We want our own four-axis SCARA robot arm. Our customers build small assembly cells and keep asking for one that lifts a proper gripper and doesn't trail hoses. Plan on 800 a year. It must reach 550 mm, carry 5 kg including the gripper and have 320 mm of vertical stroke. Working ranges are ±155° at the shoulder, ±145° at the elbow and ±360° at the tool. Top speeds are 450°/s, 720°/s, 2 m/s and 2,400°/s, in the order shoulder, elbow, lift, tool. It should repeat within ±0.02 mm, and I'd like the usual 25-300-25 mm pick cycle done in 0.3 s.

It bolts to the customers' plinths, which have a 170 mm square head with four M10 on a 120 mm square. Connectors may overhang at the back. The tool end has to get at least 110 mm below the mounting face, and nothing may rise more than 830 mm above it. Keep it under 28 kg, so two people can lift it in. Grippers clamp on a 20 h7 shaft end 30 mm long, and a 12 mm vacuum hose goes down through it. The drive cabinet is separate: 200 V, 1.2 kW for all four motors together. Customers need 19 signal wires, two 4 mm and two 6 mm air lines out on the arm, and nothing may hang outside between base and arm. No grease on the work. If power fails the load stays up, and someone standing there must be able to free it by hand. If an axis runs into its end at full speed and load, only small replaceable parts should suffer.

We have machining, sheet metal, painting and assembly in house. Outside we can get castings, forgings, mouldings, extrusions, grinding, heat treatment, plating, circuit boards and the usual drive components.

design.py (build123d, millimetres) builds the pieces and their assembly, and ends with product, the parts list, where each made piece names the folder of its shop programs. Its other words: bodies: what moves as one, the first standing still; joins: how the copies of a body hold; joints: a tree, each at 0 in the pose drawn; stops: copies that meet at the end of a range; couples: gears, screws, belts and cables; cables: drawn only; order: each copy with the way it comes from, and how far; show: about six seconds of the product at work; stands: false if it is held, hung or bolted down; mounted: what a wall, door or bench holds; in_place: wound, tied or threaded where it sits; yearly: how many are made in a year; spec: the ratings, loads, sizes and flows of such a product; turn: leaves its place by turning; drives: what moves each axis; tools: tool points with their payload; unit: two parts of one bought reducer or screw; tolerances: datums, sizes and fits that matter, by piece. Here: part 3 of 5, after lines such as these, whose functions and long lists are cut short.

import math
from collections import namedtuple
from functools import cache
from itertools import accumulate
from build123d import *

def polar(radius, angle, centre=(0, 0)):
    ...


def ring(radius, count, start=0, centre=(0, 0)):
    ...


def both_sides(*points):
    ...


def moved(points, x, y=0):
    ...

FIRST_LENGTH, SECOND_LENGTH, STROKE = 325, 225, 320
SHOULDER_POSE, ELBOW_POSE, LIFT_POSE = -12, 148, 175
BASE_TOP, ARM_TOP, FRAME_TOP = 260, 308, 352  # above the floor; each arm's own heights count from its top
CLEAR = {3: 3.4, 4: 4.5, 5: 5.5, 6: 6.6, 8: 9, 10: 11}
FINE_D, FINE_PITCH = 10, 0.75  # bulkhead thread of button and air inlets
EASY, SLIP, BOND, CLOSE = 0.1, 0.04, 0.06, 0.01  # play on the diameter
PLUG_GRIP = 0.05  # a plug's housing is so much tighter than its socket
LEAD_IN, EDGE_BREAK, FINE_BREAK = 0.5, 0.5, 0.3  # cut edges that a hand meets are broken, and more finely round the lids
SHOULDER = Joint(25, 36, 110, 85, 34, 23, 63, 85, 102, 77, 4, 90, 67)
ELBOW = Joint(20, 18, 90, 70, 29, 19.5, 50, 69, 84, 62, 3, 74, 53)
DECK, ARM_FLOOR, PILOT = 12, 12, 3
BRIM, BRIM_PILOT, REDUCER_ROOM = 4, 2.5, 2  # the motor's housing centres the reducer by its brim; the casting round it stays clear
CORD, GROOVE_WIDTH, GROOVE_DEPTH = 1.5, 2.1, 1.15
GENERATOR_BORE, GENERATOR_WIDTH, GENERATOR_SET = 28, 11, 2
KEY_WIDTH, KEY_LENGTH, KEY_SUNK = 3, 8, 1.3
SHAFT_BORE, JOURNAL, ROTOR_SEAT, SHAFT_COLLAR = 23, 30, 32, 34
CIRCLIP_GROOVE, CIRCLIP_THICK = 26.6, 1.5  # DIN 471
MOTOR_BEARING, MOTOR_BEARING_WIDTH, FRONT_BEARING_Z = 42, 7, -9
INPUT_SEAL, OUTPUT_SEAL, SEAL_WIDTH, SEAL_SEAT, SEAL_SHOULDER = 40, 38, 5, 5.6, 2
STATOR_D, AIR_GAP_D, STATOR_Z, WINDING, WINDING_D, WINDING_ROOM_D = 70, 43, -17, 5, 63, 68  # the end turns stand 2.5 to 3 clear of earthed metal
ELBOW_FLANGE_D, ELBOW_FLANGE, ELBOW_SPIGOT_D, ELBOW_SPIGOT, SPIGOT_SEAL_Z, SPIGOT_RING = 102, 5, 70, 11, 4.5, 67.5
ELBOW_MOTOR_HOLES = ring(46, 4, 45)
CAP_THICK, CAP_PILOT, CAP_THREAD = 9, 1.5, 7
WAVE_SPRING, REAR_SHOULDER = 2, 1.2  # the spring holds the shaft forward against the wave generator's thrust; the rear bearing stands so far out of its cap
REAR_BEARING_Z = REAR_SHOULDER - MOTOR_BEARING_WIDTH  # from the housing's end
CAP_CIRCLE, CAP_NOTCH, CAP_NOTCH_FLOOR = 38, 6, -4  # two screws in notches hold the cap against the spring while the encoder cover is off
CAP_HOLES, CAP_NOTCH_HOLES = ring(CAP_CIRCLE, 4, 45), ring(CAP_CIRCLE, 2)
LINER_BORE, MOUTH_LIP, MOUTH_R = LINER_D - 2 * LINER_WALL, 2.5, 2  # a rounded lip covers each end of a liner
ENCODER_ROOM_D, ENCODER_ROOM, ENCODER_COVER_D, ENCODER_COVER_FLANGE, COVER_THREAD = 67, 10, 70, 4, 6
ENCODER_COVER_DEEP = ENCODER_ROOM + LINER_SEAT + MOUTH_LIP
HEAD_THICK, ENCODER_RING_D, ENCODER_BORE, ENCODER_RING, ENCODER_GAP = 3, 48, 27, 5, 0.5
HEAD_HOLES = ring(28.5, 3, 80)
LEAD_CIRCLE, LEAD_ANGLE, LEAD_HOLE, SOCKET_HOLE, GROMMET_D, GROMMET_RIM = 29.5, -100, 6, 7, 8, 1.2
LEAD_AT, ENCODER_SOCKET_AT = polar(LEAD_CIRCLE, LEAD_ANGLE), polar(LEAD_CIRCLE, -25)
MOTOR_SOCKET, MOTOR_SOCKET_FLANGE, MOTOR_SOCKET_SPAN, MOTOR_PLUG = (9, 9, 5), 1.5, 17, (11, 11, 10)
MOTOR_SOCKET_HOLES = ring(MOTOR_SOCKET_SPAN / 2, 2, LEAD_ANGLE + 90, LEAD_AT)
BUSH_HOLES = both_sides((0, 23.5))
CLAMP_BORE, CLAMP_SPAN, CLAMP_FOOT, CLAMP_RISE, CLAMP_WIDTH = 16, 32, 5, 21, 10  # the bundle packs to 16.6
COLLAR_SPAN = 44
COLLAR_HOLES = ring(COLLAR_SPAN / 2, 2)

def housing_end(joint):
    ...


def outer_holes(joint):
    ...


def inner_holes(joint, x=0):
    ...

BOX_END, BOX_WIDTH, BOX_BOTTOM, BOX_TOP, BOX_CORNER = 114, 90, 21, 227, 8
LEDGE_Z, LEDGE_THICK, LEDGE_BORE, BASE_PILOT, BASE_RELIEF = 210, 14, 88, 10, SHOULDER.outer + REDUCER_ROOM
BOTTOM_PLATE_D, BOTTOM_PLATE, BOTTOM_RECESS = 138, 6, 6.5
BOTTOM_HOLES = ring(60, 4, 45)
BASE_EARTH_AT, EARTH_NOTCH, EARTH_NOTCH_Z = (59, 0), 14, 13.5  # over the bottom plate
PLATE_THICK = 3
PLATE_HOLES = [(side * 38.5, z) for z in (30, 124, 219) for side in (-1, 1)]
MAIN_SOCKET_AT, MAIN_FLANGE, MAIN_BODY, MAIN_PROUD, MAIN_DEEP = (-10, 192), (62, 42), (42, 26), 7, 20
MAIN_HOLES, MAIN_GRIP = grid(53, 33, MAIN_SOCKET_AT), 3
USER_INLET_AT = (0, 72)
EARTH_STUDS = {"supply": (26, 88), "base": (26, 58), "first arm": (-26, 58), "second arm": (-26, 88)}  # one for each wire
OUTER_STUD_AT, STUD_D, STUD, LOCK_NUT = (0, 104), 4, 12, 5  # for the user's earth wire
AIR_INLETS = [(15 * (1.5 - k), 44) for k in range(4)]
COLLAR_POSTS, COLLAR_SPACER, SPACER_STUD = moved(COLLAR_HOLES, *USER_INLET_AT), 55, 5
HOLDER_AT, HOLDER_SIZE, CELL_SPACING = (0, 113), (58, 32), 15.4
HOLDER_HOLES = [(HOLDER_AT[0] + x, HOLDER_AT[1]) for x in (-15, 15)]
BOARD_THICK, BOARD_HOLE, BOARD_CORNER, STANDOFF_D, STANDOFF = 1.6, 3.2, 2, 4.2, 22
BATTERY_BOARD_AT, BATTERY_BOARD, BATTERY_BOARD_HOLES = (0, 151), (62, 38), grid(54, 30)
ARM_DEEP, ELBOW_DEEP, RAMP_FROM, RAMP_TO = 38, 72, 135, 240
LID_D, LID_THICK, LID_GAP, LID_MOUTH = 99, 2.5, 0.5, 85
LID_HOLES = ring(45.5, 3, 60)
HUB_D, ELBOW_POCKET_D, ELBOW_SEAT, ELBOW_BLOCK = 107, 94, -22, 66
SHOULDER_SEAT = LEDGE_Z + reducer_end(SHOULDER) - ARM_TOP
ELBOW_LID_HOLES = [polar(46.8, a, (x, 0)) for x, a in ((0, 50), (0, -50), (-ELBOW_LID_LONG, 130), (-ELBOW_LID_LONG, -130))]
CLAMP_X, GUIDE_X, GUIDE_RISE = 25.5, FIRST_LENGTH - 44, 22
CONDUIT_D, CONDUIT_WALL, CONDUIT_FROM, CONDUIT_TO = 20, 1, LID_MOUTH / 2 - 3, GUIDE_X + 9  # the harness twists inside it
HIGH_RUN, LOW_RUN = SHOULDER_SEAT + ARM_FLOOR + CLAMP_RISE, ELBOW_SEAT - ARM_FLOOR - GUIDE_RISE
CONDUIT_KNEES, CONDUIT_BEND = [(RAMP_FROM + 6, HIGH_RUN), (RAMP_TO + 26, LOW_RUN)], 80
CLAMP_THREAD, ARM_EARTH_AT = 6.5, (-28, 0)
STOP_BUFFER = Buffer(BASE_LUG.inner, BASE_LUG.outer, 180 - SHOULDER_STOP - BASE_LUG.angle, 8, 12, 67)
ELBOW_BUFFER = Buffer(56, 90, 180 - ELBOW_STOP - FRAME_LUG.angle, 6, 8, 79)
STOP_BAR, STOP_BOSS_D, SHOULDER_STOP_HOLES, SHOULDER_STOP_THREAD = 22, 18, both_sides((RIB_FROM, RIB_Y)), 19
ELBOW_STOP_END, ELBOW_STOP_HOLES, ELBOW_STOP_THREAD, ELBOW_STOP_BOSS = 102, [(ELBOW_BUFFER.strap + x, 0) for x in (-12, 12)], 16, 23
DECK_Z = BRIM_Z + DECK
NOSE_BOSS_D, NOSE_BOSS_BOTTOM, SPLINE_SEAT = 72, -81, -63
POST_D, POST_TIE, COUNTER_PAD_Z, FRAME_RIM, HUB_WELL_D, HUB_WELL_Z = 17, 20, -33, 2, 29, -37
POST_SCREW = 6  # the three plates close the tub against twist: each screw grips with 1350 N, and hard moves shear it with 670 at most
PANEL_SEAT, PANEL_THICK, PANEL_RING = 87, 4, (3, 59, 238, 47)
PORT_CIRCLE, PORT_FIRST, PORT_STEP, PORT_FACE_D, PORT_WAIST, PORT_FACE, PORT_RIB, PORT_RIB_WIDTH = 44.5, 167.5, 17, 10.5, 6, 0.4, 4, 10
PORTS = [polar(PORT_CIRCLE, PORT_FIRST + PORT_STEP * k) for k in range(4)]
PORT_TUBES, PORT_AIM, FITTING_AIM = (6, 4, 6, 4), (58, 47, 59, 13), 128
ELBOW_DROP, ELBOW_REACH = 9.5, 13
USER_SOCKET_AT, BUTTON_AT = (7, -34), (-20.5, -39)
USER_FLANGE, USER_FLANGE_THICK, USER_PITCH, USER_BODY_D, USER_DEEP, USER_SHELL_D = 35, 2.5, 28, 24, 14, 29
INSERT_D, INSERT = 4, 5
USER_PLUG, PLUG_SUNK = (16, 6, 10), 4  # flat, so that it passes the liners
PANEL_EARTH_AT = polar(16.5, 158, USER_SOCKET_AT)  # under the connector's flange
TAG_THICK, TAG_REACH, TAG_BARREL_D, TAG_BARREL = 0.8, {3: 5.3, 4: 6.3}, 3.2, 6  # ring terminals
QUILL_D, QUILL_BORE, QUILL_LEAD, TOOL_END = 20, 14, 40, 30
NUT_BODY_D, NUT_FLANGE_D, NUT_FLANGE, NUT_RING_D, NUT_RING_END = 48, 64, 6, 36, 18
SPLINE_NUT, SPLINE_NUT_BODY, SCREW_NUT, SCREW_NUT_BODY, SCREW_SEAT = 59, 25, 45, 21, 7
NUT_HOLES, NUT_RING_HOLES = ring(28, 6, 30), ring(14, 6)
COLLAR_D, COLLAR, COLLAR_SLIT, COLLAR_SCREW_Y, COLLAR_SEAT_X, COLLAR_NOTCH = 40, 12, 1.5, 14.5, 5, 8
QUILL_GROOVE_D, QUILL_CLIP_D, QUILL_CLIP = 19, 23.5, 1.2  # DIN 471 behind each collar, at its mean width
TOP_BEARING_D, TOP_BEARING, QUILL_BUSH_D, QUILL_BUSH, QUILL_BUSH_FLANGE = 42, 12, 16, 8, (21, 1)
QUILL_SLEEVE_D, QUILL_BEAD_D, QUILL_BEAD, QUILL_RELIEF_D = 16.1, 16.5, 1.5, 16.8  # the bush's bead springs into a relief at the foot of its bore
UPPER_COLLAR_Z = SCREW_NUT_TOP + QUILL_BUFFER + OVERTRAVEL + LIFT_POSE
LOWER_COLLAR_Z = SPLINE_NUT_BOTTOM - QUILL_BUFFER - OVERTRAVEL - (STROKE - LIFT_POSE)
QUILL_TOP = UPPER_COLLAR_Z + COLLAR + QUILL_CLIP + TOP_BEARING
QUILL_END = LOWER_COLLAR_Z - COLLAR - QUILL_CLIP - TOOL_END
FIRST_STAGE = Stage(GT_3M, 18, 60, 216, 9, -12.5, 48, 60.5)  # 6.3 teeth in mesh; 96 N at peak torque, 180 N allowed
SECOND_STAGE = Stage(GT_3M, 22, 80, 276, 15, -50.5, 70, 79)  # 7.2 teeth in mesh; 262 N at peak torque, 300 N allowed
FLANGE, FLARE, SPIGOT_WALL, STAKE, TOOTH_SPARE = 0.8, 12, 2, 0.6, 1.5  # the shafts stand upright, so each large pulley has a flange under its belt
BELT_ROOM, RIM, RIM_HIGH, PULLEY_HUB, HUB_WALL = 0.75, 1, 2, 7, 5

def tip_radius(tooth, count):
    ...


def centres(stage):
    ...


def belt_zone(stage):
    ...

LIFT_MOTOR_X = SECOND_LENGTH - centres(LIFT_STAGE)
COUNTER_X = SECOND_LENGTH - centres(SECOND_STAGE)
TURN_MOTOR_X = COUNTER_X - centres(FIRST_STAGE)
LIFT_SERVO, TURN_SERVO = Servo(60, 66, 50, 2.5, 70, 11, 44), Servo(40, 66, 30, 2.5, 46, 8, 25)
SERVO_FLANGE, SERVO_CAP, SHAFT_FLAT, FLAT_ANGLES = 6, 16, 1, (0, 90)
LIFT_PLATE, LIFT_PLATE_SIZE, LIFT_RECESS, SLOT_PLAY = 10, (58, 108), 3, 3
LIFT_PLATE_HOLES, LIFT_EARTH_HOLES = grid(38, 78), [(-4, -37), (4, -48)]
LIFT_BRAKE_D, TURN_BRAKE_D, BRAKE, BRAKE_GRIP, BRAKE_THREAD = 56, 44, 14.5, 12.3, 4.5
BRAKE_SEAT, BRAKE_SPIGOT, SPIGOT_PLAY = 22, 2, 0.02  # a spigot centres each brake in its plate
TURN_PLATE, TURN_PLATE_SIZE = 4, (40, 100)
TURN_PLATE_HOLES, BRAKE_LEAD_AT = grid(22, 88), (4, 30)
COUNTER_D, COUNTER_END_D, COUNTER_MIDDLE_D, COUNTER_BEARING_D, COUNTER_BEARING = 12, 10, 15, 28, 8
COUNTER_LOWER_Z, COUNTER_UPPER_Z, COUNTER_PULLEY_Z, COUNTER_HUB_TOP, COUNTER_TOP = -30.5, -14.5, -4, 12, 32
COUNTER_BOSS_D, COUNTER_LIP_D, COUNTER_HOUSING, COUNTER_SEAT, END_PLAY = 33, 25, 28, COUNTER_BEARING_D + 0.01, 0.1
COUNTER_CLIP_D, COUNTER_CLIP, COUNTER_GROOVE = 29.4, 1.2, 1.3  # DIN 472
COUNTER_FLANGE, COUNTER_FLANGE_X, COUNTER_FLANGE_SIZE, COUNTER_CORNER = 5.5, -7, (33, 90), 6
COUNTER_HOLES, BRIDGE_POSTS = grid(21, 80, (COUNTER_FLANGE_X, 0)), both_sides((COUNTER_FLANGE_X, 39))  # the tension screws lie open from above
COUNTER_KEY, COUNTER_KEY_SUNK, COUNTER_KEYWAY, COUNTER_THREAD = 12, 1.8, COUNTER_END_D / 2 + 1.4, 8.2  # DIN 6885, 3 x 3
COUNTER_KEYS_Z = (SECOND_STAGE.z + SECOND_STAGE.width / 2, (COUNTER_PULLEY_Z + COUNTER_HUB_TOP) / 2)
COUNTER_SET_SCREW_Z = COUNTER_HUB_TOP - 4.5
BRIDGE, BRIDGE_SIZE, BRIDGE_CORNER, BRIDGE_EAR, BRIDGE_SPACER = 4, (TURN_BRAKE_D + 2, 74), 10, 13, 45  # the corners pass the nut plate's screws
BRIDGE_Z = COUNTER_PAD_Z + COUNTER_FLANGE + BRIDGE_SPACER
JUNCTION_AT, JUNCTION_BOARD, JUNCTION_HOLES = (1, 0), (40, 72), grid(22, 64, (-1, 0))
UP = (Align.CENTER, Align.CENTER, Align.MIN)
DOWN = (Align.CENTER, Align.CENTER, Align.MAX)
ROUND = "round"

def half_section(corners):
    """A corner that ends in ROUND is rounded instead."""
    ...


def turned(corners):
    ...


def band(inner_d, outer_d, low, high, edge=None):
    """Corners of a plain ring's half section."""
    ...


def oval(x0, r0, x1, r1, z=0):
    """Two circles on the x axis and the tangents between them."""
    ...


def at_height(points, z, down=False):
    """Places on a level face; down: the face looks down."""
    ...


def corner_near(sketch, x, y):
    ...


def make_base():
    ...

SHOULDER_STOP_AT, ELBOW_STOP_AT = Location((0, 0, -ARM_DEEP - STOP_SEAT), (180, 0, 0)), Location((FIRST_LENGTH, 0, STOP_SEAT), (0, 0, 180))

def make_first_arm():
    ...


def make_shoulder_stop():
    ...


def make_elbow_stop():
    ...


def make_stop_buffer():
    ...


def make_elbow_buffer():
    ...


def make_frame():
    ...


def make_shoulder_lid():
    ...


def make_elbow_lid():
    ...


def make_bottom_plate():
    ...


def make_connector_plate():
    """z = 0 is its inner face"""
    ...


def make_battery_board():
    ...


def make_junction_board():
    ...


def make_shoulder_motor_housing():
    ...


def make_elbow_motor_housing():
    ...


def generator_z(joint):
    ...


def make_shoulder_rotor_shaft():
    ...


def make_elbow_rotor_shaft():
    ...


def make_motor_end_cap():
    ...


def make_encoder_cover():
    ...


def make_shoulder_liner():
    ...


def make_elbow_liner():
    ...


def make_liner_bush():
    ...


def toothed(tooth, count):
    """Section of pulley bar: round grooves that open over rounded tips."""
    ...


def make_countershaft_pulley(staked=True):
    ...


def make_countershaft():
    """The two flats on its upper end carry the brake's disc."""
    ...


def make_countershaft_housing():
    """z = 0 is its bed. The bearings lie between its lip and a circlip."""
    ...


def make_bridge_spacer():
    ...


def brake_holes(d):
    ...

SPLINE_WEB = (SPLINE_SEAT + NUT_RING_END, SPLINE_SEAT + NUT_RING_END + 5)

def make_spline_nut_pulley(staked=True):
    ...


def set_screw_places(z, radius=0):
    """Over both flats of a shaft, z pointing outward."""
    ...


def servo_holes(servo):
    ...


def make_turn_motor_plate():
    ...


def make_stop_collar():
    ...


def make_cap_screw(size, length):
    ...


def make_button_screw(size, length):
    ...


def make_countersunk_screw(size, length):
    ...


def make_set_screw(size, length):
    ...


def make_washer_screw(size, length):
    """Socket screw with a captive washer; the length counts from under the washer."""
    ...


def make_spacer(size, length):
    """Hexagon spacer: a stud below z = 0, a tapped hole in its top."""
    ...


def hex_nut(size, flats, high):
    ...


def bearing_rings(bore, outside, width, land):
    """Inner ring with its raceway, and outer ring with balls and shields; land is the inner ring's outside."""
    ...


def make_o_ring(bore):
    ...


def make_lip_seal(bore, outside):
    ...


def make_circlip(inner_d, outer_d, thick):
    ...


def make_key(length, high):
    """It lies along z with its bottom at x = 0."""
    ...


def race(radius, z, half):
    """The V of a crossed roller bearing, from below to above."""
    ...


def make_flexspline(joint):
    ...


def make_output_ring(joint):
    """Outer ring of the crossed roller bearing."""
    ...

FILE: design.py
def make_circular_spline(joint):
    """With the crossed roller bearing's inner ring and rollers."""
    cup, outside, seal, top = joint.cup / 2, (joint.inner - SLIP) / 2, (joint.spline_seal + CORD) / 2, joint.length
    low, high = seal - GROOVE_WIDTH / 2, seal + GROOVE_WIDTH / 2
    with BuildPart() as spline:
        revolve(half_section([(cup + 2, BRIM + 1), (outside, BRIM + 1), *race(outside, (joint.ring + BRIM) / 2, 3.5), (outside, top, LEAD_IN), (high, top), (high, top - GROOVE_DEPTH),
                              (low, top - GROOVE_DEPTH), (low, top), (cup + 0.2, top), (cup + 0.2, top - 12), (cup + 2, top - 12)]), Axis.Z)
        with Locations(*at_height(inner_holes(joint), top)):
            Cylinder(joint.screw / 2, 10, align=DOWN, mode=Mode.SUBTRACT)
    return spline.part


def make_wave_generator(joint):
    """The cam with its thin ball bearing; the ellipse is drawn round"""
    bore, rim = GENERATOR_BORE / 2, joint.cup / 2 - 1.1
    with BuildPart() as cam:
        revolve(half_section([(bore, 0, 0.3), (rim - 6, 0), (rim - 6, 2), (rim, 2), (rim, GENERATOR_WIDTH), (rim - 1.2, GENERATOR_WIDTH), (rim - 1.2, GENERATOR_WIDTH - 1.5),
                              (rim - 4.8, GENERATOR_WIDTH - 1.5), (rim - 4.8, GENERATOR_WIDTH), (bore, GENERATOR_WIDTH)]), Axis.Z)
        Box(bore + KEY_WIDTH - KEY_SUNK + 0.2, KEY_WIDTH + 0.02, GENERATOR_WIDTH, align=(Align.MIN, Align.CENTER, Align.MIN), mode=Mode.SUBTRACT)
    return cam.part


def make_stator(joint):
    bore, iron, coil, stack = AIR_GAP_D / 2, (STATOR_D - BOND) / 2, WINDING_D / 2, joint.stack
    return turned([(bore, 0), (bore + 1.5, 0), (bore + 1.5, WINDING, 1), (coil, WINDING, 1), (coil, 0), (iron, 0, 0.3), (iron, -stack), (coil, -stack),
                   (coil, -stack - WINDING, 1), (bore + 1.5, -stack - WINDING, 1), (bore + 1.5, -stack), (bore, -stack)])


def make_rotor(joint):
    return turned(band(ROTOR_SEAT, AIR_GAP_D - 1.2, -joint.stack, 0, 0.3))


ENCODER_SOCKET = ENCODER_COVER_DEEP + 1


def make_encoder_head():
    """z = 0 lies on the end cap; its socket reaches through the cover."""
    with BuildPart() as head:
        revolve(half_section(band(JOURNAL + 5, ENCODER_ROOM_D - 1, -HEAD_THICK, 0)), Axis.Z)
        with Locations(ENCODER_SOCKET_AT):
            Cylinder(SOCKET_HOLE / 2 - 0.5, ENCODER_SOCKET, align=DOWN)
        with Locations(*HEAD_HOLES):
            Hole(CLEAR[3] / 2)
        with Locations(LEAD_AT):
            Hole(LEAD_HOLE / 2)
    return head.part


def make_encoder_ring():
    """z = 0 lies on the shaft's shoulder, which sets the reading gap."""
    with BuildPart() as disc:
        revolve(half_section(band(ENCODER_BORE, ENCODER_RING_D, -ENCODER_RING, 0, 0.3)), Axis.Z)
        with Locations(set_screw_places(-ENCODER_RING / 2)[0]):
            Cylinder(1.5, ENCODER_RING_D, align=UP, mode=Mode.SUBTRACT)
    return disc.part


# ---------------------------------------------------------------- Bought: ball screw spline, servo motors, brakes, small pulleys and belts


def make_quill():
    """z = 0 is the tool end: 20 h7 with a flat; the top bearing's seat is 20 k5. Two ball tracks of the screw cross four of the spline;
    all run out through the top end, by which the quill enters its nuts."""
    length, radius, groove = QUILL_TOP - QUILL_END, QUILL_D / 2, QUILL_GROOVE_D / 2
    low, foot = TOOL_END + QUILL_CLIP + COLLAR + 3, length - QUILL_BUSH - 1
    halves = math.ceil((length - low) / (QUILL_LEAD / 2))
    clips = [corner for z in (TOOL_END - 0.05, length - TOP_BEARING - QUILL_CLIP - 0.05) for corner in ((radius, z), (groove, z), (groove, z + QUILL_CLIP + 0.1), (radius, z + QUILL_CLIP + 0.1))]
    with BuildPart() as track:
        with BuildSketch(Plane.XZ), Locations((radius + 0.8, 0)):
            Circle(1.7)
        sweep(path=Edge.make_helix(QUILL_LEAD, QUILL_LEAD / 2, radius + 0.8), is_frenet=True)
    with BuildPart() as quill:
        revolve(half_section([(QUILL_BORE / 2, 0, LEAD_IN), (radius, 0, LEAD_IN), *clips, (radius, length, LEAD_IN), (QUILL_BUSH_D / 2, length, LEAD_IN),
                              (QUILL_BUSH_D / 2, foot + 3), (QUILL_RELIEF_D / 2, foot + 2.6), (QUILL_RELIEF_D / 2, foot), (QUILL_BORE / 2, foot)]), Axis.Z)
        with Locations(*[Location((0, 0, low + 2 + k * QUILL_LEAD / 2), (0, 0, 10 + start)) for k in range(halves) for start in (0, 180)]):
            add(track.part, mode=Mode.SUBTRACT)
        with BuildSketch(Plane.XY.offset(low)), Locations(*[polar(radius + 0.7, a) for a in (70, 110, 250, 290)]):
            Circle(1.4)
        extrude(amount=length, mode=Mode.SUBTRACT)
        with Locations((radius - 0.5, 0, TOOL_END / 2)):
            Box(2, QUILL_D, 10, align=(Align.MIN, Align.CENTER, Align.CENTER), mode=Mode.SUBTRACT)
    return quill.part


def make_nut_flange(body):
    """Outer ring of a nut's support bearing"""
    bore, outside = NUT_RING_D / 2 + 0.05, (NUT_BODY_D - SLIP) / 2
    with BuildPart() as outer:
        revolve(half_section([(bore, NUT_FLANGE - body), (outside, NUT_FLANGE - body, LEAD_IN), (outside, 0), (NUT_FLANGE_D / 2, 0), (NUT_FLANGE_D / 2, NUT_FLANGE, 0.3),
                              (bore, NUT_FLANGE), *reversed(race(bore, 0, 2.5)), *reversed(race(bore, NUT_FLANGE + 5 - body, 2.5))]), Axis.Z)
        with Locations(*NUT_HOLES):
            Hole(CLEAR[4] / 2)
    return outer.part


def make_nut(length, body):
    """The ball nut, which is the support bearing's inner ring"""
    bore, outside = QUILL_D / 2 + 0.03, (NUT_RING_D - SLIP) / 2
    with BuildPart() as nut:
        revolve(half_section([(bore, NUT_RING_END - length, LEAD_IN), (outside, NUT_RING_END - length, LEAD_IN), *race(outside, NUT_FLANGE + 5 - body, 2.5), *race(outside, 0, 2.5),
                              (outside, NUT_RING_END, LEAD_IN), (bore, NUT_RING_END, LEAD_IN)]), Axis.Z)
        with Locations(*at_height(NUT_RING_HOLES, NUT_RING_END)):
            Cylinder(2, 9, align=DOWN, mode=Mode.SUBTRACT)
    return nut.part


# Sockets of the two servo motors, power and encoder: middle and size
SERVO_SOCKETS = {LIFT_SERVO: (((-26, 0, 57), (9, 12, 11)), ((0, 25, 57), (14, 9, 9))), TURN_SERVO: (((6, -24, 42), (14, 10, 11)), ((17, 0, 57), (7, 10, 9)))}


def make_servo_case(servo):
    """z = 0 is the flange; the shaft points down"""
    body, rotor = servo.length - SERVO_CAP, 0.25 * servo.square
    with BuildPart() as case:
        with BuildSketch():
            RectangleRounded(servo.square, servo.square, 3)
        extrude(amount=body)
        with Locations(*at_height(ring(servo.circle / 2 + 2, 4, 45), SERVO_FLANGE)):
            Cylinder(6, body, align=UP, mode=Mode.SUBTRACT)
        with Locations(*servo_holes(servo)):
            Hole(CLEAR[4] / 2)
        revolve(half_section([(0, -servo.spigot), ((servo.spigot_d - SLIP) / 2, -servo.spigot, 0.3), ((servo.spigot_d - SLIP) / 2, 0), (0.4 * servo.square, 1),
                              (0.4 * servo.square, servo.length, 2), (0, servo.length)]), Axis.Z)
        for middle, size in SERVO_SOCKETS[servo]:
            with Locations(middle):
                Box(*size)
        journal = servo.shaft_d / 2 + 0.02
        revolve(half_section([(0, -servo.spigot), (journal, -servo.spigot), (journal, 9.9), (rotor + 0.5, 9.9), (rotor + 0.5, body - 7.9), (journal, body - 7.9),
                              (journal, body + 8), (0, body + 8)]), Axis.Z, mode=Mode.SUBTRACT)
    return case.part


def make_servo_rotor(servo):  # its shaft is ordered to length, with two flats
    body, rotor, shaft = servo.length - SERVO_CAP, 0.25 * servo.square, (servo.shaft_d - 0.02) / 2
    with BuildPart() as output:
        revolve(half_section([(0, -servo.shaft), (shaft, -servo.shaft, LEAD_IN), (shaft, 10), (rotor, 10), (rotor, body - 8), (shaft, body - 8), (shaft, body + 7), (0, body + 7)]), Axis.Z)
        with Locations(*[Rot(0, 0, angle) * Pos(servo.shaft_d / 2 - SHAFT_FLAT, 0, -servo.spigot - 0.5) for angle in FLAT_ANGLES]):
            Box(5, servo.shaft_d, servo.shaft, align=(Align.MIN, Align.CENTER, Align.MAX), mode=Mode.SUBTRACT)
    return output.part


def make_brake_body(d):
    """z = 0 lies on its plate"""
    room, spigot = d / 2 - 7.5, (BRAKE_SEAT - SPIGOT_PLAY) / 2
    with BuildPart() as brake:
        revolve(half_section([(8.1, BRAKE_SPIGOT), (spigot, BRAKE_SPIGOT, 0.3), (spigot, 0), (d / 2, 0, LEAD_IN), (d / 2, -BRAKE, LEAD_IN), (8.1, -BRAKE), (8.1, -4.1),
                              (room, -4.1), (room, -1.9), (8.1, -1.9)]), Axis.Z)
        with Locations(*at_height(brake_holes(d), -BRAKE, down=True)):
            CounterBoreHole(CLEAR[3] / 2, 3.5, BRAKE - BRAKE_GRIP)
    return brake.part


def make_brake_disc(d, shaft_d):
    rim = d / 2 - 8
    with BuildPart() as disc:
        revolve(half_section([(0, -0.5), (8, -0.5), (8, -2), (rim, -2), (rim, -4), (8, -4), (8, -10), (0, -10)]), Axis.Z)
        with BuildSketch():
            Circle(shaft_d / 2 + 0.01)
            for angle in FLAT_ANGLES:
                split(bisect_by=Plane.YZ.rotated((0, 0, angle)).offset(shaft_d / 2 - SHAFT_FLAT + 0.02), keep=Keep.BOTTOM)
        extrude(amount=-BRAKE, mode=Mode.SUBTRACT)
    return disc.part


def small_pulley(stage, bore):
    """A catalogue pulley with two flanges"""
    (low, high), rim = belt_zone(stage), tip_radius(stage.tooth, stage.small) + RIM_HIGH
    with BuildPart() as wheel:
        extrude(Pos(0, 0, low) * toothed(stage.tooth, stage.small), high - low)
        with Locations((0, 0, low - RIM), (0, 0, high)):
            Cylinder(rim, RIM, align=UP)
        with Locations((0, 0, high + RIM)):
            Hole(bore / 2, high - low + 2 * RIM)
    return wheel.part


def hub_middle(stage):
    return belt_zone(stage)[0] - RIM - PULLEY_HUB / 2


def make_motor_pulley(stage, servo):
    """Its two set screws sit in a hub under the belt."""
    with BuildPart() as wheel:
        add(small_pulley(stage, servo.shaft_d))
        revolve(half_section(band(servo.shaft_d, servo.shaft_d + 2 * HUB_WALL, hub_middle(stage) - PULLEY_HUB / 2, hub_middle(stage) + PULLEY_HUB / 2)), Axis.Z)
        with Locations(*set_screw_places(hub_middle(stage))):
            Cylinder(2, servo.shaft_d + HUB_WALL, align=UP, mode=Mode.SUBTRACT)
    return wheel.part


def make_countershaft_pinion():
    with BuildPart() as wheel:
        add(small_pulley(SECOND_STAGE, COUNTER_END_D))
        with Locations((0, 0, COUNTER_KEYS_Z[0])):
            Box(COUNTER_KEYWAY, KEY_WIDTH, 2 * SECOND_STAGE.width, align=(Align.MIN, Align.CENTER, Align.CENTER), mode=Mode.SUBTRACT)
    return wheel.part


def make_pulley_flange(stage):
    """Flat under the large pulley's teeth, then flared to lead the belt on"""
    top, bore, tip, rim = belt_zone(stage)[0], stage.spigot / 2, tip_radius(stage.tooth, stage.large), stage.flange / 2
    face = [(bore, top), (tip, top), (rim, top - (rim - tip) * math.tan(math.radians(FLARE)))]
    return turned(face + [(r, z - FLANGE) for r, z in reversed(face)])


def make_belt(stage):
    """Its back as it lies on the tooth tips, the small pulley at the origin; its teeth are left out"""
    small, large = (tip_radius(stage.tooth, count) for count in (stage.small, stage.large))
    with BuildPart() as belt:
        extrude(oval(0, small + stage.tooth.back, centres(stage), large + stage.tooth.back, stage.z), stage.width)
        extrude(oval(0, small, centres(stage), large, stage.z), stage.width, mode=Mode.SUBTRACT)
    return belt.part


# ---------------------------------------------------------------- Bought: connectors, air fittings, cells and clamps


def make_user_socket():
    with BuildPart() as socket:
        with BuildSketch():
            RectangleRounded(USER_FLANGE, USER_FLANGE, 0.8)
            with GridLocations(USER_PITCH, USER_PITCH, 2, 2):
                Circle(CLEAR[3] / 2, mode=Mode.SUBTRACT)
        extrude(amount=USER_FLANGE_THICK)
        revolve(half_section([(0, -USER_DEEP), (USER_BODY_D / 2, -USER_DEEP, 2), (USER_BODY_D / 2, 1), (USER_SHELL_D / 2, 1), (USER_SHELL_D / 2, 10, LEAD_IN),
                              (USER_SHELL_D / 2 - 2.5, 10), (USER_SHELL_D / 2 - 2.5, 8), (0, 8)]), Axis.Z)
        for radius, count in ((0.01, 1), (4.4, 6), (8.8, 12)):
            with Locations(*at_height(ring(radius, count), 8)):
                Cylinder(0.8, 4, align=DOWN, mode=Mode.SUBTRACT)
        with Locations((0, 0, PLUG_SUNK - USER_DEEP)):  # socket of the harness's plug
            add(make_user_plug(PLUG_GRIP), mode=Mode.SUBTRACT)
    return socket.part


def make_user_plug(less=0):
    """A rib on one side keys it"""
    with BuildPart() as plug:
        Box(USER_PLUG[0] - less, USER_PLUG[1] - less, USER_PLUG[2], align=DOWN)
        with Locations((USER_PLUG[0] / 4, USER_PLUG[1] / 2, 0)):
            Box(2, 2, USER_PLUG[2], align=DOWN)
    return plug.part


def make_motor_socket(less=0):
    """z = 0 lies on the encoder cover, over the winding's leads"""
    with BuildPart() as socket:
        with BuildSketch():
            SlotOverall(MOTOR_SOCKET_SPAN + MOTOR_SOCKET[0], MOTOR_SOCKET[0], rotation=90)
            with Locations(*both_sides((0, MOTOR_SOCKET_SPAN / 2))):
                Circle(CLEAR[3] / 2, mode=Mode.SUBTRACT)
        extrude(amount=MOTOR_SOCKET_FLANGE)
        with BuildSketch(Plane.XY.offset(MOTOR_SOCKET_FLANGE)) as shell:
            Rectangle(MOTOR_SOCKET[0] - less, MOTOR_SOCKET[1] - less)
            chamfer(corner_near(shell, *MOTOR_SOCKET[:2]), 2)
        extrude(amount=MOTOR_SOCKET[2])
    return socket.part


def make_motor_plug():
    """The socket's cut corner keys it"""
    with BuildPart() as plug:
        with BuildSketch(Plane.XY.offset(MOTOR_SOCKET_FLANGE)):
            RectangleRounded(*MOTOR_PLUG[:2], 1)
        extrude(amount=MOTOR_PLUG[2])
        add(make_motor_socket(PLUG_GRIP), mode=Mode.SUBTRACT)
    return plug.part


@cache
def make_earth_tag(size, straight=False):
    """Ring terminal with a toothed eye; its barrel lies along x, or is bent up beside the screw"""
    reach, barrel = TAG_REACH[size], TAG_BARREL_D / 2
    with BuildPart() as tag:
        with BuildSketch():
            Circle(size + 0.5)
            Rectangle(reach, 3, align=(Align.MIN, Align.CENTER))
            Circle(size / 2 + 0.1, mode=Mode.SUBTRACT)
        extrude(amount=TAG_THICK)
        with Locations(Location((reach - 1, 0, barrel + 0.1), (0, 90, 0)) if straight else (reach, 0, 0)):
            Cylinder(barrel, TAG_BARREL, align=UP)
    return tag.part


def make_socket_cap():
    with BuildPart() as cap:
        revolve(half_section([(USER_SHELL_D / 2 - 0.35, 3.5), (16.5, 3.5), (16.5, 11.5), (0, 11.5), (0, 10), (USER_SHELL_D / 2 - 0.35, 10)]), Axis.Z)
        fillet(cap.edges().filter_by(GeomType.CIRCLE).sort_by(Axis.Z)[-1], 1.5)
        with Locations((0, 0, 11.5)):
            Cone(0.6, 1.2, 0.3, align=DOWN, mode=Mode.SUBTRACT)
    return cap.part


def make_main_socket():
    with BuildPart() as socket:
        with BuildSketch():
            RectangleRounded(*MAIN_FLANGE, 4)
        extrude(amount=MAIN_PROUD)
        with BuildSketch():
            RectangleRounded(*MAIN_BODY, 3)
        extrude(amount=-MAIN_DEEP)
        with BuildSketch(Plane.XY.offset(MAIN_PROUD)):
            RectangleRounded(MAIN_BODY[0] - 2, MAIN_BODY[1] - 2, 3)
        extrude(amount=-MAIN_PROUD, mode=Mode.SUBTRACT)
        with GridLocations(4.4, 5, 8, 4):
            Cylinder(0.8, MAIN_PROUD - 1, align=UP)
        with Locations(*at_height(moved(MAIN_HOLES, -MAIN_SOCKET_AT[0], -MAIN_SOCKET_AT[1]), MAIN_PROUD)):
            CounterBoreHole(CLEAR[3] / 2, 3.1, MAIN_PROUD - MAIN_GRIP)
    return socket.part


BUTTON_DEEP = 20


def make_button():
    return turned([(0, -BUTTON_DEEP), (4, -BUTTON_DEEP), (4, -10), (FINE_D / 2, -10), (FINE_D / 2, 0), (7, 0), (7, 2.5, 0.5), (6, 2.5), (6, 5.5, 0.8), (0, 5.5)])


def make_air_plug():
    with BuildPart() as plug:
        with BuildSketch(Plane.XY.offset(0.6)):
            RegularPolygon(3.5, 6, major_radius=False)
        extrude(amount=2)
        revolve(half_section([(0, 0), (4.2, 0), (4.2, 2.6, 0.7), (0, 2.6)]), Axis.Z, mode=Mode.INTERSECT)
        revolve(half_section([(0, -3.4), (2.5, -3.4, 0.4), (2.5, 0), (4.2, 0), (4.2, 0.6), (0, 0.6)]), Axis.Z)
        with Locations((0, 0, 2.6)):
            Box(10, 1.1, 1.2, align=DOWN, mode=Mode.SUBTRACT)
    return plug.part


def make_fitting_stem():
    """Hollow bolt of the banjo fitting on the panel, with its chamfered hexagon."""
    with BuildPart() as stem:
        with BuildSketch(Plane.XY.offset(13)):
            RegularPolygon(4, 6, major_radius=False)
        extrude(amount=3.5)
        revolve(half_section([(0, 13), (4.7, 13), (4.7, 16.5, 0.8), (0, 16.5)]), Axis.Z, mode=Mode.INTERSECT)
        revolve(half_section([(1.2, -3.4), (2.5, -3.4, 0.4), (2.5, 0), (4, 0), (4, 1), (2.5, 1), (2.5, 15), (0, 15), (0, 9), (1.2, 9)]), Axis.Z)
        with Locations(Plane.YZ), Locations((0, 7.5)):
            Cylinder(1, 5, align=UP, mode=Mode.SUBTRACT)
        with Locations((0, 0, 16.5)):
            Cylinder(1.5, 2, align=DOWN, mode=Mode.SUBTRACT)
    return stem.part


def make_fitting_knob():
    return turned([(0, 14.5), (1.5, 14.5), (1.5, 16.5), (2.4, 16.5), (2.4, 20, 0.6, ROUND), (0, 20)])


def make_fitting_body():
    """A seam runs round its barrel, which tapers from there to the collar."""
    with BuildPart() as body:
        revolve(half_section(band(0, 9.6, 1, 13, 0.5)), Axis.Z)
        with Locations(Plane.YZ), Locations((0, 7.5)):
            add(turned([(0, 0), (4, 0), (4, 6), (5.4, 6, 0.3), (5.4, 11.2), (5.1, 11.5), (5.4, 11.8), (5, 16), (0, 16)]))
            with Locations((0, 0, 7)):
                Cylinder(4, 12, align=UP, mode=Mode.SUBTRACT)
            Cylinder(1, 8, align=UP, mode=Mode.SUBTRACT)
        Cylinder(2.5, 14, align=UP, mode=Mode.SUBTRACT)
    return body.part


def make_fitting_collar():
    return turned([(3, -3), (4, -3), (4, 0.6), (5.6, 0.6), (5.6, 2.2, 0.4), (3, 2.2)])


def make_air_elbow(tube):
    """M5 push-in elbow under the panel; its tube leaves along x"""
    with BuildPart() as elbow:
        revolve(half_section([(0, 3.4), (2.5, 3.4, 0.4), (2.5, 0), (4.5, 0), (4.5, -ELBOW_DROP - 4.5, 1), (0, -ELBOW_DROP - 4.5)]), Axis.Z)
        with Locations(Plane.YZ), Locations((0, -ELBOW_DROP)):
            Cylinder(tube / 2 + 1.3, ELBOW_REACH, align=UP)
            Cylinder(tube / 2, ELBOW_REACH, align=UP, mode=Mode.SUBTRACT)
        with Locations((0, 0, -ELBOW_DROP)):
            Cylinder(1.2, 20, align=UP, mode=Mode.SUBTRACT)
    return elbow.part


INLET_DEEP = 15


def make_air_inlet(tube):
    with BuildPart() as union:
        with BuildSketch():
            RegularPolygon(6, 6, major_radius=False)
        extrude(amount=3)
        revolve(half_section([(0, -INLET_DEEP), (FINE_D / 2, -INLET_DEEP, LEAD_IN), (FINE_D / 2, 7), (4, 7), (4, 8), (5, 8), (5, 9.2), (0, 9.2)]), Axis.Z)
        Hole(tube / 2)
    return union.part


CELL_D, CELL, HOLDER_FLOOR = 14.3, 50.3, 3


def make_cell():
    return turned([(0, 0), (CELL_D / 2, 0, 0.4), (CELL_D / 2, CELL - 1.2, 0.4), (2.55, CELL - 1.2), (2.55, CELL), (0, CELL)])


def make_cell_holder():
    axis = HOLDER_FLOOR + CELL_D / 2
    with BuildPart() as holder:
        Box(*HOLDER_SIZE, axis + 2.2, align=UP)
        with BuildSketch(Plane.YZ), Locations((-CELL_SPACING / 2, axis), (CELL_SPACING / 2, axis)):
            Circle(CELL_D / 2)
        extrude(amount=CELL / 2, both=True, mode=Mode.SUBTRACT)
        with Locations(*at_height(moved(HOLDER_HOLES, -HOLDER_AT[0], -HOLDER_AT[1]), axis + 2.2)):
            CounterBoreHole(CLEAR[3] / 2, 3.2, axis + 2.2 - HOLDER_FLOOR)
    return holder.part


def make_grommet(length):
    """Sleeve grommet; z = 0 is under its flange"""
    return turned([(2.1, -GROMMET_RIM), (GROMMET_D / 2, -GROMMET_RIM), (GROMMET_D / 2, 0), (LEAD_HOLE / 2 + 0.1, 0), (LEAD_HOLE / 2 + 0.1, length, 0.4), (2.1, length)])


def make_harness_ring(bore, rise):
    """Hinged ring on a foot, round a bundle that runs along x"""
    with BuildPart() as clamp:
        with BuildSketch():
            SlotCenterToCenter(CLAMP_SPAN, 7, rotation=90)
        extrude(amount=CLAMP_FOOT)
        with BuildSketch(Plane.YZ):
            with Locations((0, rise)):
                Circle(bore / 2 + 2)
            Rectangle(14, rise, align=(Align.CENTER, Align.MIN))
            with Locations((0, rise)):
                Circle(bore / 2, mode=Mode.SUBTRACT)
        extrude(amount=3.5, both=True)
        with Locations(*both_sides((0, CLAMP_SPAN / 2))):
            Hole(CLEAR[3] / 2)
    return clamp.part


def make_harness_collar():
    """Split clamp with its two ears along x"""
    with BuildPart() as collar:
        with BuildSketch():
            SlotCenterToCenter(COLLAR_SPAN, 8)
        extrude(amount=-CLAMP_FOOT)
        Cylinder(CLAMP_BORE / 2 + 4, CLAMP_WIDTH, align=DOWN)
        Hole(CLAMP_BORE / 2)
        with Locations(*COLLAR_HOLES):
            Hole(CLEAR[3] / 2)
    return collar.part


def make_harness_conduit():
    """It lies along the first arm and covers the edges of both openings; its slit is left out"""
    with BuildPart() as conduit:
        with BuildLine(Plane.XZ) as path:
            FilletPolyline((CONDUIT_FROM, HIGH_RUN), *CONDUIT_KNEES, (CONDUIT_TO, LOW_RUN), radius=CONDUIT_BEND)
        with BuildSketch(Plane.YZ.offset(CONDUIT_FROM)), Locations((0, HIGH_RUN)):
            Circle(CONDUIT_D / 2)
            Circle(CONDUIT_D / 2 - CONDUIT_WALL, mode=Mode.SUBTRACT)
        sweep(path=path.line)
    return conduit.part


# ---------------------------------------------------------------- Where things stand

FLIP = Rot(180, 0, 0)
WORLD = Location()
FIRST = Location((0, 0, ARM_TOP), (0, 0, 180 + SHOULDER_POSE))
SECOND = FIRST * Location((FIRST_LENGTH, 0, FRAME_TOP - ARM_TOP), (0, 0, ELBOW_POSE))
QUILL, COUNTER = SECOND * Pos(SECOND_LENGTH, 0, 0), SECOND * Pos(COUNTER_X, 0, 0)
LIFT, TURN = SECOND * Pos(LIFT_MOTOR_X, 0, 0), SECOND * Pos(TURN_MOTOR_X, 0, 0)
PANEL = SECOND * Pos(0, 0, PANEL_SEAT + PANEL_THICK)
REAR = Plane.YZ.offset(BOX_END).location
SHOULDER_DRIVE, ELBOW_DRIVE = Location((0, 0, LEDGE_Z), (0, 0, 60)), SECOND * Pos(0, 0, DECK_Z) * FLIP
SHOULDER_OUT, ELBOW_OUT = FIRST * Pos(0, 0, SHOULDER_SEAT), FIRST * Pos(FIRST_LENGTH, 0, ELBOW_SEAT) * FLIP
DRIVES = [(SHOULDER_DRIVE, SHOULDER), (ELBOW_DRIVE, ELBOW)]
CAPS = [drive * Pos(0, 0, housing_end(joint)) for drive, joint in DRIVES]
HEAD_SEATS = [cap * Pos(0, 0, -CAP_THICK) for cap in CAPS]
COVER_ENDS = [seat * Pos(0, 0, -ENCODER_COVER_DEEP) for seat in HEAD_SEATS]
MOTOR_BEARINGS = [place for (drive, _), cap in zip(DRIVES, CAPS) for place in (drive * Pos(0, 0, FRONT_BEARING_Z), cap * Pos(0, 0, REAR_BEARING_Z))]
ENCODER_RINGS = [seat * Pos(0, 0, -HEAD_THICK - ENCODER_GAP) for seat in HEAD_SEATS]
MOTOR_SOCKETS = [end * Location((*LEAD_AT, 0), (0, 0, LEAD_ANGLE)) * FLIP for end in COVER_ENDS]
HARNESS_COLLARS = [REAR * Pos(*USER_INLET_AT, -COLLAR_SPACER), COVER_ENDS[1]]
CLAMP, GUIDE = FIRST * Pos(CLAMP_X, 0, SHOULDER_SEAT + ARM_FLOOR), FIRST * Pos(GUIDE_X, 0, ELBOW_SEAT - ARM_FLOOR) * FLIP
BONDS = [FIRST * Location((*ARM_EARTH_AT, SHOULDER_SEAT + ARM_FLOOR), (0, 0, -90)), LIFT * Pos(*LIFT_EARTH_HOLES[0], LIFT_PLATE),
         Location((*BASE_EARTH_AT, EARTH_NOTCH_Z), (0, 0, 180)) * FLIP, LIFT * Pos(*LIFT_EARTH_HOLES[1], LIFT_PLATE)]
STUD_SEATS = {name: REAR * Location((x, y, 0), (0, 0, 180 * (x > 0))) * FLIP for name, (x, y) in EARTH_STUDS.items()}
PANEL_EARTH = SECOND * Location((*PANEL_EARTH_AT, PANEL_SEAT), (0, 0, 90)) * FLIP
TURN_BRAKE = COUNTER * Pos(0, 0, BRIDGE_Z + BRIDGE) * FLIP
PINION_END = COUNTER * Pos(0, 0, belt_zone(SECOND_STAGE)[0] - RIM) * FLIP
SPLINE_PLACE, SCREW_PLACE = QUILL * Pos(0, 0, SPLINE_SEAT), QUILL * Pos(0, 0, SCREW_SEAT) * FLIP
COLLARS = [QUILL * Pos(0, 0, UPPER_COLLAR_Z), QUILL * Pos(0, 0, LOWER_COLLAR_Z) * FLIP]
BATTERY_CARD = REAR * Pos(*BATTERY_BOARD_AT, PLATE_THICK - STANDOFF) * Rot(0, 180, 0)
JUNCTION_CARD = COUNTER * Pos(*JUNCTION_AT, BRIDGE_Z + STANDOFF)
HOLDER = REAR * Pos(*HOLDER_AT, 0) * FLIP
USER_SOCKETS = [PANEL * Pos(*USER_SOCKET_AT, 0), REAR * Pos(*USER_INLET_AT, PLATE_THICK)]
AIR_ELBOWS = [SECOND * Location((*port, PANEL_SEAT - PORT_RIB), (0, 0, aim)) for port, aim in zip(PORTS, PORT_AIM)]
FITTING = PANEL * Location((*PORTS[0], -PORT_FACE), (0, 0, FITTING_AIM))
ALONG_X = Rot(0, 90, 0)


def on(frame, points, z, down=False):
    return [frame * place for place in at_height(points, z, down)]


if __name__ == "__main__":
    motor_inner, motor_outer = bearing_rings(JOURNAL, MOTOR_BEARING, MOTOR_BEARING_WIDTH, 34.2)
    counter_inner, counter_outer = bearing_rings(COUNTER_D, COUNTER_BEARING_D, COUNTER_BEARING, 17.1)
    top_inner, top_outer = bearing_rings(QUILL_D, TOP_BEARING_D, TOP_BEARING, 28)
    end_cap, encoder_cover, encoder_head, liner_bush = make_motor_end_cap(), make_encoder_cover(), make_encoder_head(), make_liner_bush()
    collar, user_socket, harness_collar, plug = make_stop_collar(), make_user_socket(), make_harness_collar(), make_air_plug()

    stud, lock_nut = turned([(0, 0), (STUD_D / 2, 0), (STUD_D / 2, STUD, 0.48), (0, STUD)]), hex_nut(STUD_D, 7, LOCK_NUT)
    standoff, insert = turned(band(3, STANDOFF_D, 0, STANDOFF)), turned(band(3, INSERT_D, -INSERT, 0))
    assembly = Compound(children=[
        # Base
        make_base(),  # Base-1
        Pos(0, 0, BOTTOM_RECESS - BOTTOM_PLATE) * make_bottom_plate(),  # Bottom plate-1
        *[place * make_countersunk_screw(4, 16) for place in at_height(BOTTOM_HOLES, BOTTOM_RECESS - BOTTOM_PLATE, True)],  # Bottom screw
        REAR * make_connector_plate(),  # Connector plate-1
        *[place * make_countersunk_screw(3, 8) for place in on(REAR, PLATE_HOLES, PLATE_THICK)],  # Rear screw
        REAR * Pos(*MAIN_SOCKET_AT, PLATE_THICK) * make_main_socket(),  # Controller connector-1
        *[place * make_cap_screw(3, 6) for place in on(REAR, MAIN_HOLES, PLATE_THICK + MAIN_GRIP)],  # Connector screw
        *[place * make_air_inlet(6) for place in on(REAR, AIR_INLETS[::2], PLATE_THICK)],  # Large air inlet
        *[place * make_air_inlet(4) for place in on(REAR, AIR_INLETS[1::2], PLATE_THICK)],  # Small air inlet
        *[place * hex_nut(FINE_D, 12.5, 2.5) for place in [*on(REAR, AIR_INLETS, 0, True), *on(PANEL, [BUTTON_AT], -PANEL_THICK, True)]],  # Bulkhead nut
        *[place * stud for place in on(REAR, EARTH_STUDS.values(), PLATE_THICK, True) + on(REAR, [OUTER_STUD_AT], 0)],  # Earth stud
        *[place * lock_nut for place in on(REAR, EARTH_STUDS.values(), -TAG_THICK, True) + on(REAR, [OUTER_STUD_AT], PLATE_THICK)],  # Earth nut
        *[place * make_earth_tag(4) for place in (*STUD_SEATS.values(), BONDS[0], BONDS[1], BONDS[3])],  # Earth lug
        BONDS[2] * make_earth_tag(4, straight=True),  # Base earth lug-1
        HOLDER * make_cell_holder(),  # Cell holder-1
        *[HOLDER * Pos(-CELL / 2, y, HOLDER_FLOOR + CELL_D / 2) * ALONG_X * make_cell() for y in (-CELL_SPACING / 2, CELL_SPACING / 2)],  # Backup cell
        *[place * make_button_screw(3, 6) for place in on(REAR, HOLDER_HOLES, -HOLDER_FLOOR, True)],  # Holder screw
        *[place * make_spacer(3, COLLAR_SPACER) for place in on(REAR, COLLAR_POSTS, 0, True)],  # Collar spacer
        BATTERY_CARD * make_battery_board(),  # Battery board-1
        JUNCTION_CARD * make_junction_board(),  # Junction board-1
        *[place * standoff for place in on(BATTERY_CARD, BATTERY_BOARD_HOLES, -STANDOFF) + on(JUNCTION_CARD, JUNCTION_HOLES, -STANDOFF)],  # Standoff
        *[place * make_button_screw(3, 6) for place in on(BATTERY_CARD, BATTERY_BOARD_HOLES, BOARD_THICK) + on(JUNCTION_CARD, JUNCTION_HOLES, BOARD_THICK)],  # Board screw
        # Hollow motors of shoulder and elbow
        SHOULDER_DRIVE * make_shoulder_motor_housing(),  # Shoulder motor housing-1
        SHOULDER_DRIVE * Pos(0, 0, STATOR_Z) * make_stator(SHOULDER),  # Shoulder stator-1
        SHOULDER_DRIVE * Pos(0, 0, STATOR_Z) * make_rotor(SHOULDER),  # Shoulder rotor-1
        SHOULDER_DRIVE * make_shoulder_rotor_shaft(),  # Shoulder rotor shaft-1
        COVER_ENDS[0] * Pos(0, 0, MOUTH_LIP) * make_shoulder_liner(),  # Shoulder liner-1
        ELBOW_DRIVE * make_elbow_motor_housing(),  # Elbow motor housing-1
        ELBOW_DRIVE * Pos(0, 0, STATOR_Z) * make_stator(ELBOW),  # Elbow stator-1
        ELBOW_DRIVE * Pos(0, 0, STATOR_Z) * make_rotor(ELBOW),  # Elbow rotor-1
        ELBOW_DRIVE * make_elbow_rotor_shaft(),  # Elbow rotor shaft-1
        COVER_ENDS[1] * Pos(0, 0, MOUTH_LIP) * make_elbow_liner(),  # Elbow liner-1
        ELBOW_DRIVE * Pos(0, 0, SPIGOT_SEAL_Z) * make_o_ring(SPIGOT_RING),  # Spigot O-ring-1
        *[place * make_cap_screw(5, 12) for place in on(ELBOW_DRIVE, ELBOW_MOTOR_HOLES, -ELBOW_FLANGE, True)],  # Elbow motor screw
        *[place * motor_inner for place in MOTOR_BEARINGS],  # Motor bearing inner ring
        *[place * motor_outer for place in MOTOR_BEARINGS],  # Motor bearing outer ring
        *[cap * Pos(0, 0, REAR_BEARING_Z - WAVE_SPRING) * turned(band(36, MOTOR_BEARING - 0.5, 0, WAVE_SPRING)) for cap in CAPS],  # Wave spring
        *[drive * make_lip_seal(JOURNAL, INPUT_SEAL) for drive, _ in DRIVES],  # Input seal
        *[cap * end_cap for cap in CAPS],  # Motor end cap
        *[place * make_cap_screw(3, 10) for cap in CAPS for place in on(cap, CAP_NOTCH_HOLES, CAP_NOTCH_FLOOR, True)],  # Cap holding screw
        *[seat * encoder_head for seat in HEAD_SEATS],  # Encoder head
        *[place * make_encoder_ring() for place in ENCODER_RINGS],  # Encoder ring
        *[place * set_screw_places(-ENCODER_RING / 2, (ENCODER_BORE - SLIP) / 2 + 5)[0] * make_set_screw(3, 5) for place in ENCODER_RINGS],  # Encoder set screw with thread lock
        *[place * make_cap_screw(3, 10) for seat in HEAD_SEATS for place in on(seat, HEAD_HOLES, -HEAD_THICK, True)],  # Encoder screw
        *[seat * Pos(0, 0, CAP_PILOT) * encoder_cover for seat in HEAD_SEATS],  # Encoder cover
        *[place * make_cap_screw(3, 16) for seat in HEAD_SEATS for place in on(seat, CAP_HOLES, CAP_PILOT - ENCODER_COVER_FLANGE, True)],  # End cap screw
        *[end * Pos(*LEAD_AT, GROMMET_RIM) * make_grommet(ENCODER_COVER_DEEP + CAP_THICK - GROMMET_RIM) for end in COVER_ENDS],  # Motor lead grommet
        *[place * make_motor_socket() for place in MOTOR_SOCKETS],  # Motor socket
        *[place * make_button_screw(3, 6) for end in COVER_ENDS for place in on(end, MOTOR_SOCKET_HOLES, -MOTOR_SOCKET_FLANGE, True)],  # Socket screw
        *[place * make_motor_plug() for place in MOTOR_SOCKETS],  # Motor plug
        *[place * harness_collar for place in HARNESS_COLLARS],  # Harness collar
        *[place * make_cap_screw(3, 10) for seat in HARNESS_COLLARS for place in on(seat, COLLAR_HOLES, -CLAMP_FOOT, True)],  # Harness collar screw
        # Reducers
        SHOULDER_DRIVE * Pos(0, 0, DECK) * make_flexspline(SHOULDER),  # Shoulder flexspline-1
        SHOULDER_DRIVE * Pos(0, 0, DECK) * make_output_ring(SHOULDER),  # Shoulder crossed roller ring-1
        SHOULDER_OUT * Pos(0, 0, -SHOULDER.length) * make_circular_spline(SHOULDER),  # Shoulder circular spline-1
        SHOULDER_DRIVE * Pos(0, 0, generator_z(SHOULDER)) * make_wave_generator(SHOULDER),  # Shoulder wave generator-1
        SHOULDER_DRIVE * Pos(0, 0, DECK + GROOVE_DEPTH / 2) * make_o_ring(SHOULDER.brim_seal),  # Shoulder brim O-ring-1
        SHOULDER_OUT * Pos(0, 0, -GROOVE_DEPTH / 2) * make_o_ring(SHOULDER.spline_seal),  # Shoulder spline O-ring-1
        *[place * make_cap_screw(4, 45) for place in on(SHOULDER_DRIVE, outer_holes(SHOULDER), DECK + SHOULDER.ring)],  # Shoulder reducer screw
        *[place * make_cap_screw(4, 20) for place in on(SHOULDER_OUT, inner_holes(SHOULDER), ARM_FLOOR)],  # Shoulder output screw
        ELBOW_DRIVE * Pos(0, 0, DECK) * make_flexspline(ELBOW),  # Elbow flexspline-1
        ELBOW_DRIVE * Pos(0, 0, DECK) * make_output_ring(ELBOW),  # Elbow crossed roller ring-1
        ELBOW_OUT * Pos(0, 0, -ELBOW.length) * make_circular_spline(ELBOW),  # Elbow circular spline-1
        ELBOW_DRIVE * Pos(0, 0, generator_z(ELBOW)) * make_wave_generator(ELBOW),  # Elbow wave generator-1
        ELBOW_DRIVE * Pos(0, 0, DECK + GROOVE_DEPTH / 2) * make_o_ring(ELBOW.brim_seal),  # Elbow brim O-ring-1
        ELBOW_OUT * Pos(0, 0, -GROOVE_DEPTH / 2) * make_o_ring(ELBOW.spline_seal),  # Elbow spline O-ring-1
        *[place * make_cap_screw(3, 30) for place in on(ELBOW_DRIVE, outer_holes(ELBOW), DECK + ELBOW.ring)],  # Elbow reducer screw
        *[place * make_cap_screw(3, 20) for place in on(ELBOW_OUT, inner_holes(ELBOW), ARM_FLOOR)],  # Elbow output screw
        *[drive * Pos(GENERATOR_BORE / 2 - KEY_SUNK, 0, generator_z(joint) + GENERATOR_WIDTH / 2) * make_key(KEY_LENGTH, KEY_WIDTH) for drive, joint in DRIVES],  # Generator key
        *[drive * Pos(0, 0, generator_z(joint) + GENERATOR_WIDTH) * Rot(0, 0, 190) * make_circlip(CIRCLIP_GROOVE, 32.5, CIRCLIP_THICK) for drive, joint in DRIVES],  # Generator circlip
        # First arm
        FIRST * make_first_arm(),  # First arm-1
        *[out * Pos(0, 0, SEAL_SEAT) * FLIP * make_lip_seal(GENERATOR_BORE, OUTPUT_SEAL) for out in (SHOULDER_OUT, ELBOW_OUT)],  # Output seal
        *[out * Pos(0, 0, ARM_FLOOR) * liner_bush for out in (SHOULDER_OUT, ELBOW_OUT)],  # Liner bush
        *[place * make_washer_screw(3, 8) for out in (SHOULDER_OUT, ELBOW_OUT) for place in on(out, BUSH_HOLES, ARM_FLOOR + MOUTH_LIP)],  # Bush screw
        *[place * Pos(0, 0, TAG_THICK) * make_washer_screw(4, 8) for place in BONDS],  # Bonding screw
        CLAMP * make_harness_ring(CLAMP_BORE, CLAMP_RISE),  # Harness clamp-1
        GUIDE * make_harness_ring(CONDUIT_D, GUIDE_RISE),  # Harness guide-1
        FIRST * make_harness_conduit(),  # Harness conduit-1
        *[place * make_cap_screw(3, 10) for foot in (CLAMP, GUIDE) for place in on(foot, both_sides((0, CLAMP_SPAN / 2)), CLAMP_FOOT)],  # Harness clamp screw
        FIRST * SHOULDER_STOP_AT * make_shoulder_stop(),  # Shoulder stop-1
        FIRST * SHOULDER_STOP_AT * make_stop_buffer(),  # Stop buffer-1
        *[place * make_cap_screw(8, 25) for place in on(FIRST * SHOULDER_STOP_AT, SHOULDER_STOP_HOLES, STOP_BUFFER.high)],  # Shoulder stop screw
        FIRST * ELBOW_STOP_AT * make_elbow_stop(),  # Elbow stop-1
        FIRST * ELBOW_STOP_AT * make_elbow_buffer(),  # Elbow buffer-1
        *[place * make_countersunk_screw(8, 20) for place in on(FIRST * ELBOW_STOP_AT, ELBOW_STOP_HOLES, ELBOW_BUFFER.high)],  # Elbow stop screw
        FIRST * Pos(0, 0, -LID_THICK) * make_shoulder_lid(),  # Shoulder lid-1
        FIRST * Pos(FIRST_LENGTH, 0, -ELBOW_DEEP) * make_elbow_lid(),  # Elbow lid-1
        *[place * make_washer_screw(3, 8) for place in on(FIRST, LID_HOLES, 0) + on(FIRST, moved(ELBOW_LID_HOLES, FIRST_LENGTH), -ELBOW_DEEP, True)],  # Lid screw
        # Second arm: frame, and the drive that turns the quill; its brake keeps the load from screwing itself down
        SECOND * make_frame(),  # Frame-1
        SPLINE_PLACE * make_nut_flange(SPLINE_NUT_BODY),  # Spline nut bearing-1
        SPLINE_PLACE * make_nut(SPLINE_NUT, SPLINE_NUT_BODY),  # Spline nut-1
        QUILL * make_spline_nut_pulley(),  # Spline nut pulley-1
        QUILL * make_pulley_flange(SECOND_STAGE),  # Spline pulley flange-1
        *[place * make_cap_screw(4, 10) for place in on(QUILL, NUT_RING_HOLES, SPLINE_WEB[1])],  # Spline pulley screw with thread lock
        *[place * make_cap_screw(4, 16) for place in on(SPLINE_PLACE, NUT_HOLES, NUT_FLANGE)],  # Nut flange screw
        COUNTER * make_belt(SECOND_STAGE),  # Second turn belt-1
        COUNTER * Pos(0, 0, COUNTER_PAD_Z) * make_countershaft_housing(),  # Countershaft housing-1
        COUNTER * make_countershaft(),  # Countershaft-1
        *[COUNTER * Pos(0, 0, z) * counter_inner for z in (COUNTER_LOWER_Z, COUNTER_UPPER_Z)],  # Countershaft bearing inner ring
        *[COUNTER * Pos(0, 0, z) * counter_outer for z in (COUNTER_LOWER_Z, COUNTER_UPPER_Z)],  # Countershaft bearing outer ring
        COUNTER * Pos(0, 0, COUNTER_LOWER_Z - COUNTER_CLIP) * make_circlip(COUNTER_LIP_D, COUNTER_CLIP_D, COUNTER_CLIP),  # Countershaft circlip-1
        *[COUNTER * Pos(COUNTER_END_D / 2 - COUNTER_KEY_SUNK, 0, z) * make_key(COUNTER_KEY, KEY_WIDTH) for z in COUNTER_KEYS_Z],  # Countershaft key
        COUNTER * make_countershaft_pinion(),  # Countershaft pinion-1
        COUNTER * make_countershaft_pulley(),  # Countershaft pulley-1
        COUNTER * make_pulley_flange(FIRST_STAGE),  # Countershaft pulley flange-1
        PINION_END * turned(band(4.3, 14, 0, 1)),  # Countershaft washer-1
        PINION_END * Pos(0, 0, 1) * make_button_screw(4, 8),  # Countershaft screw with thread lock-1
        *[place * make_washer_screw(4, 12) for place in on(COUNTER, COUNTER_HOLES, COUNTER_PAD_Z + COUNTER_FLANGE)],  # Tension screw
        TURN * make_belt(FIRST_STAGE),  # First turn belt-1
        TURN * make_turn_motor_plate(),  # Turn motor plate-1
        *[place * make_washer_screw(POST_SCREW, 16) for place in on(TURN, TURN_PLATE_HOLES, TURN_PLATE)],  # Turn plate screw
        TURN * Pos(*BRAKE_LEAD_AT, TURN_PLATE) * FLIP * make_grommet(TURN_PLATE + 1),  # Brake lead grommet-1
        TURN * Pos(0, 0, TURN_PLATE) * make_servo_case(TURN_SERVO),  # Turn motor-1
        TURN * Pos(0, 0, TURN_PLATE) * make_servo_rotor(TURN_SERVO),  # Turn motor rotor-1
        TURN * make_motor_pulley(FIRST_STAGE, TURN_SERVO),  # Turn motor pulley-1
        *[TURN * place * make_set_screw(4, 6) for place in set_screw_places(hub_middle(FIRST_STAGE), TURN_SERVO.shaft_d / 2 - SHAFT_FLAT + 6)],  # Turn set screw with thread lock
        COUNTER * set_screw_places(COUNTER_SET_SCREW_Z, COUNTER_END_D / 2 + 5)[1] * make_set_screw(3, 5),  # Countershaft set screw with thread lock-1
        *[place * make_bridge_spacer() for place in on(COUNTER, BRIDGE_POSTS, BRIDGE_Z - BRIDGE_SPACER)],  # Bridge spacer
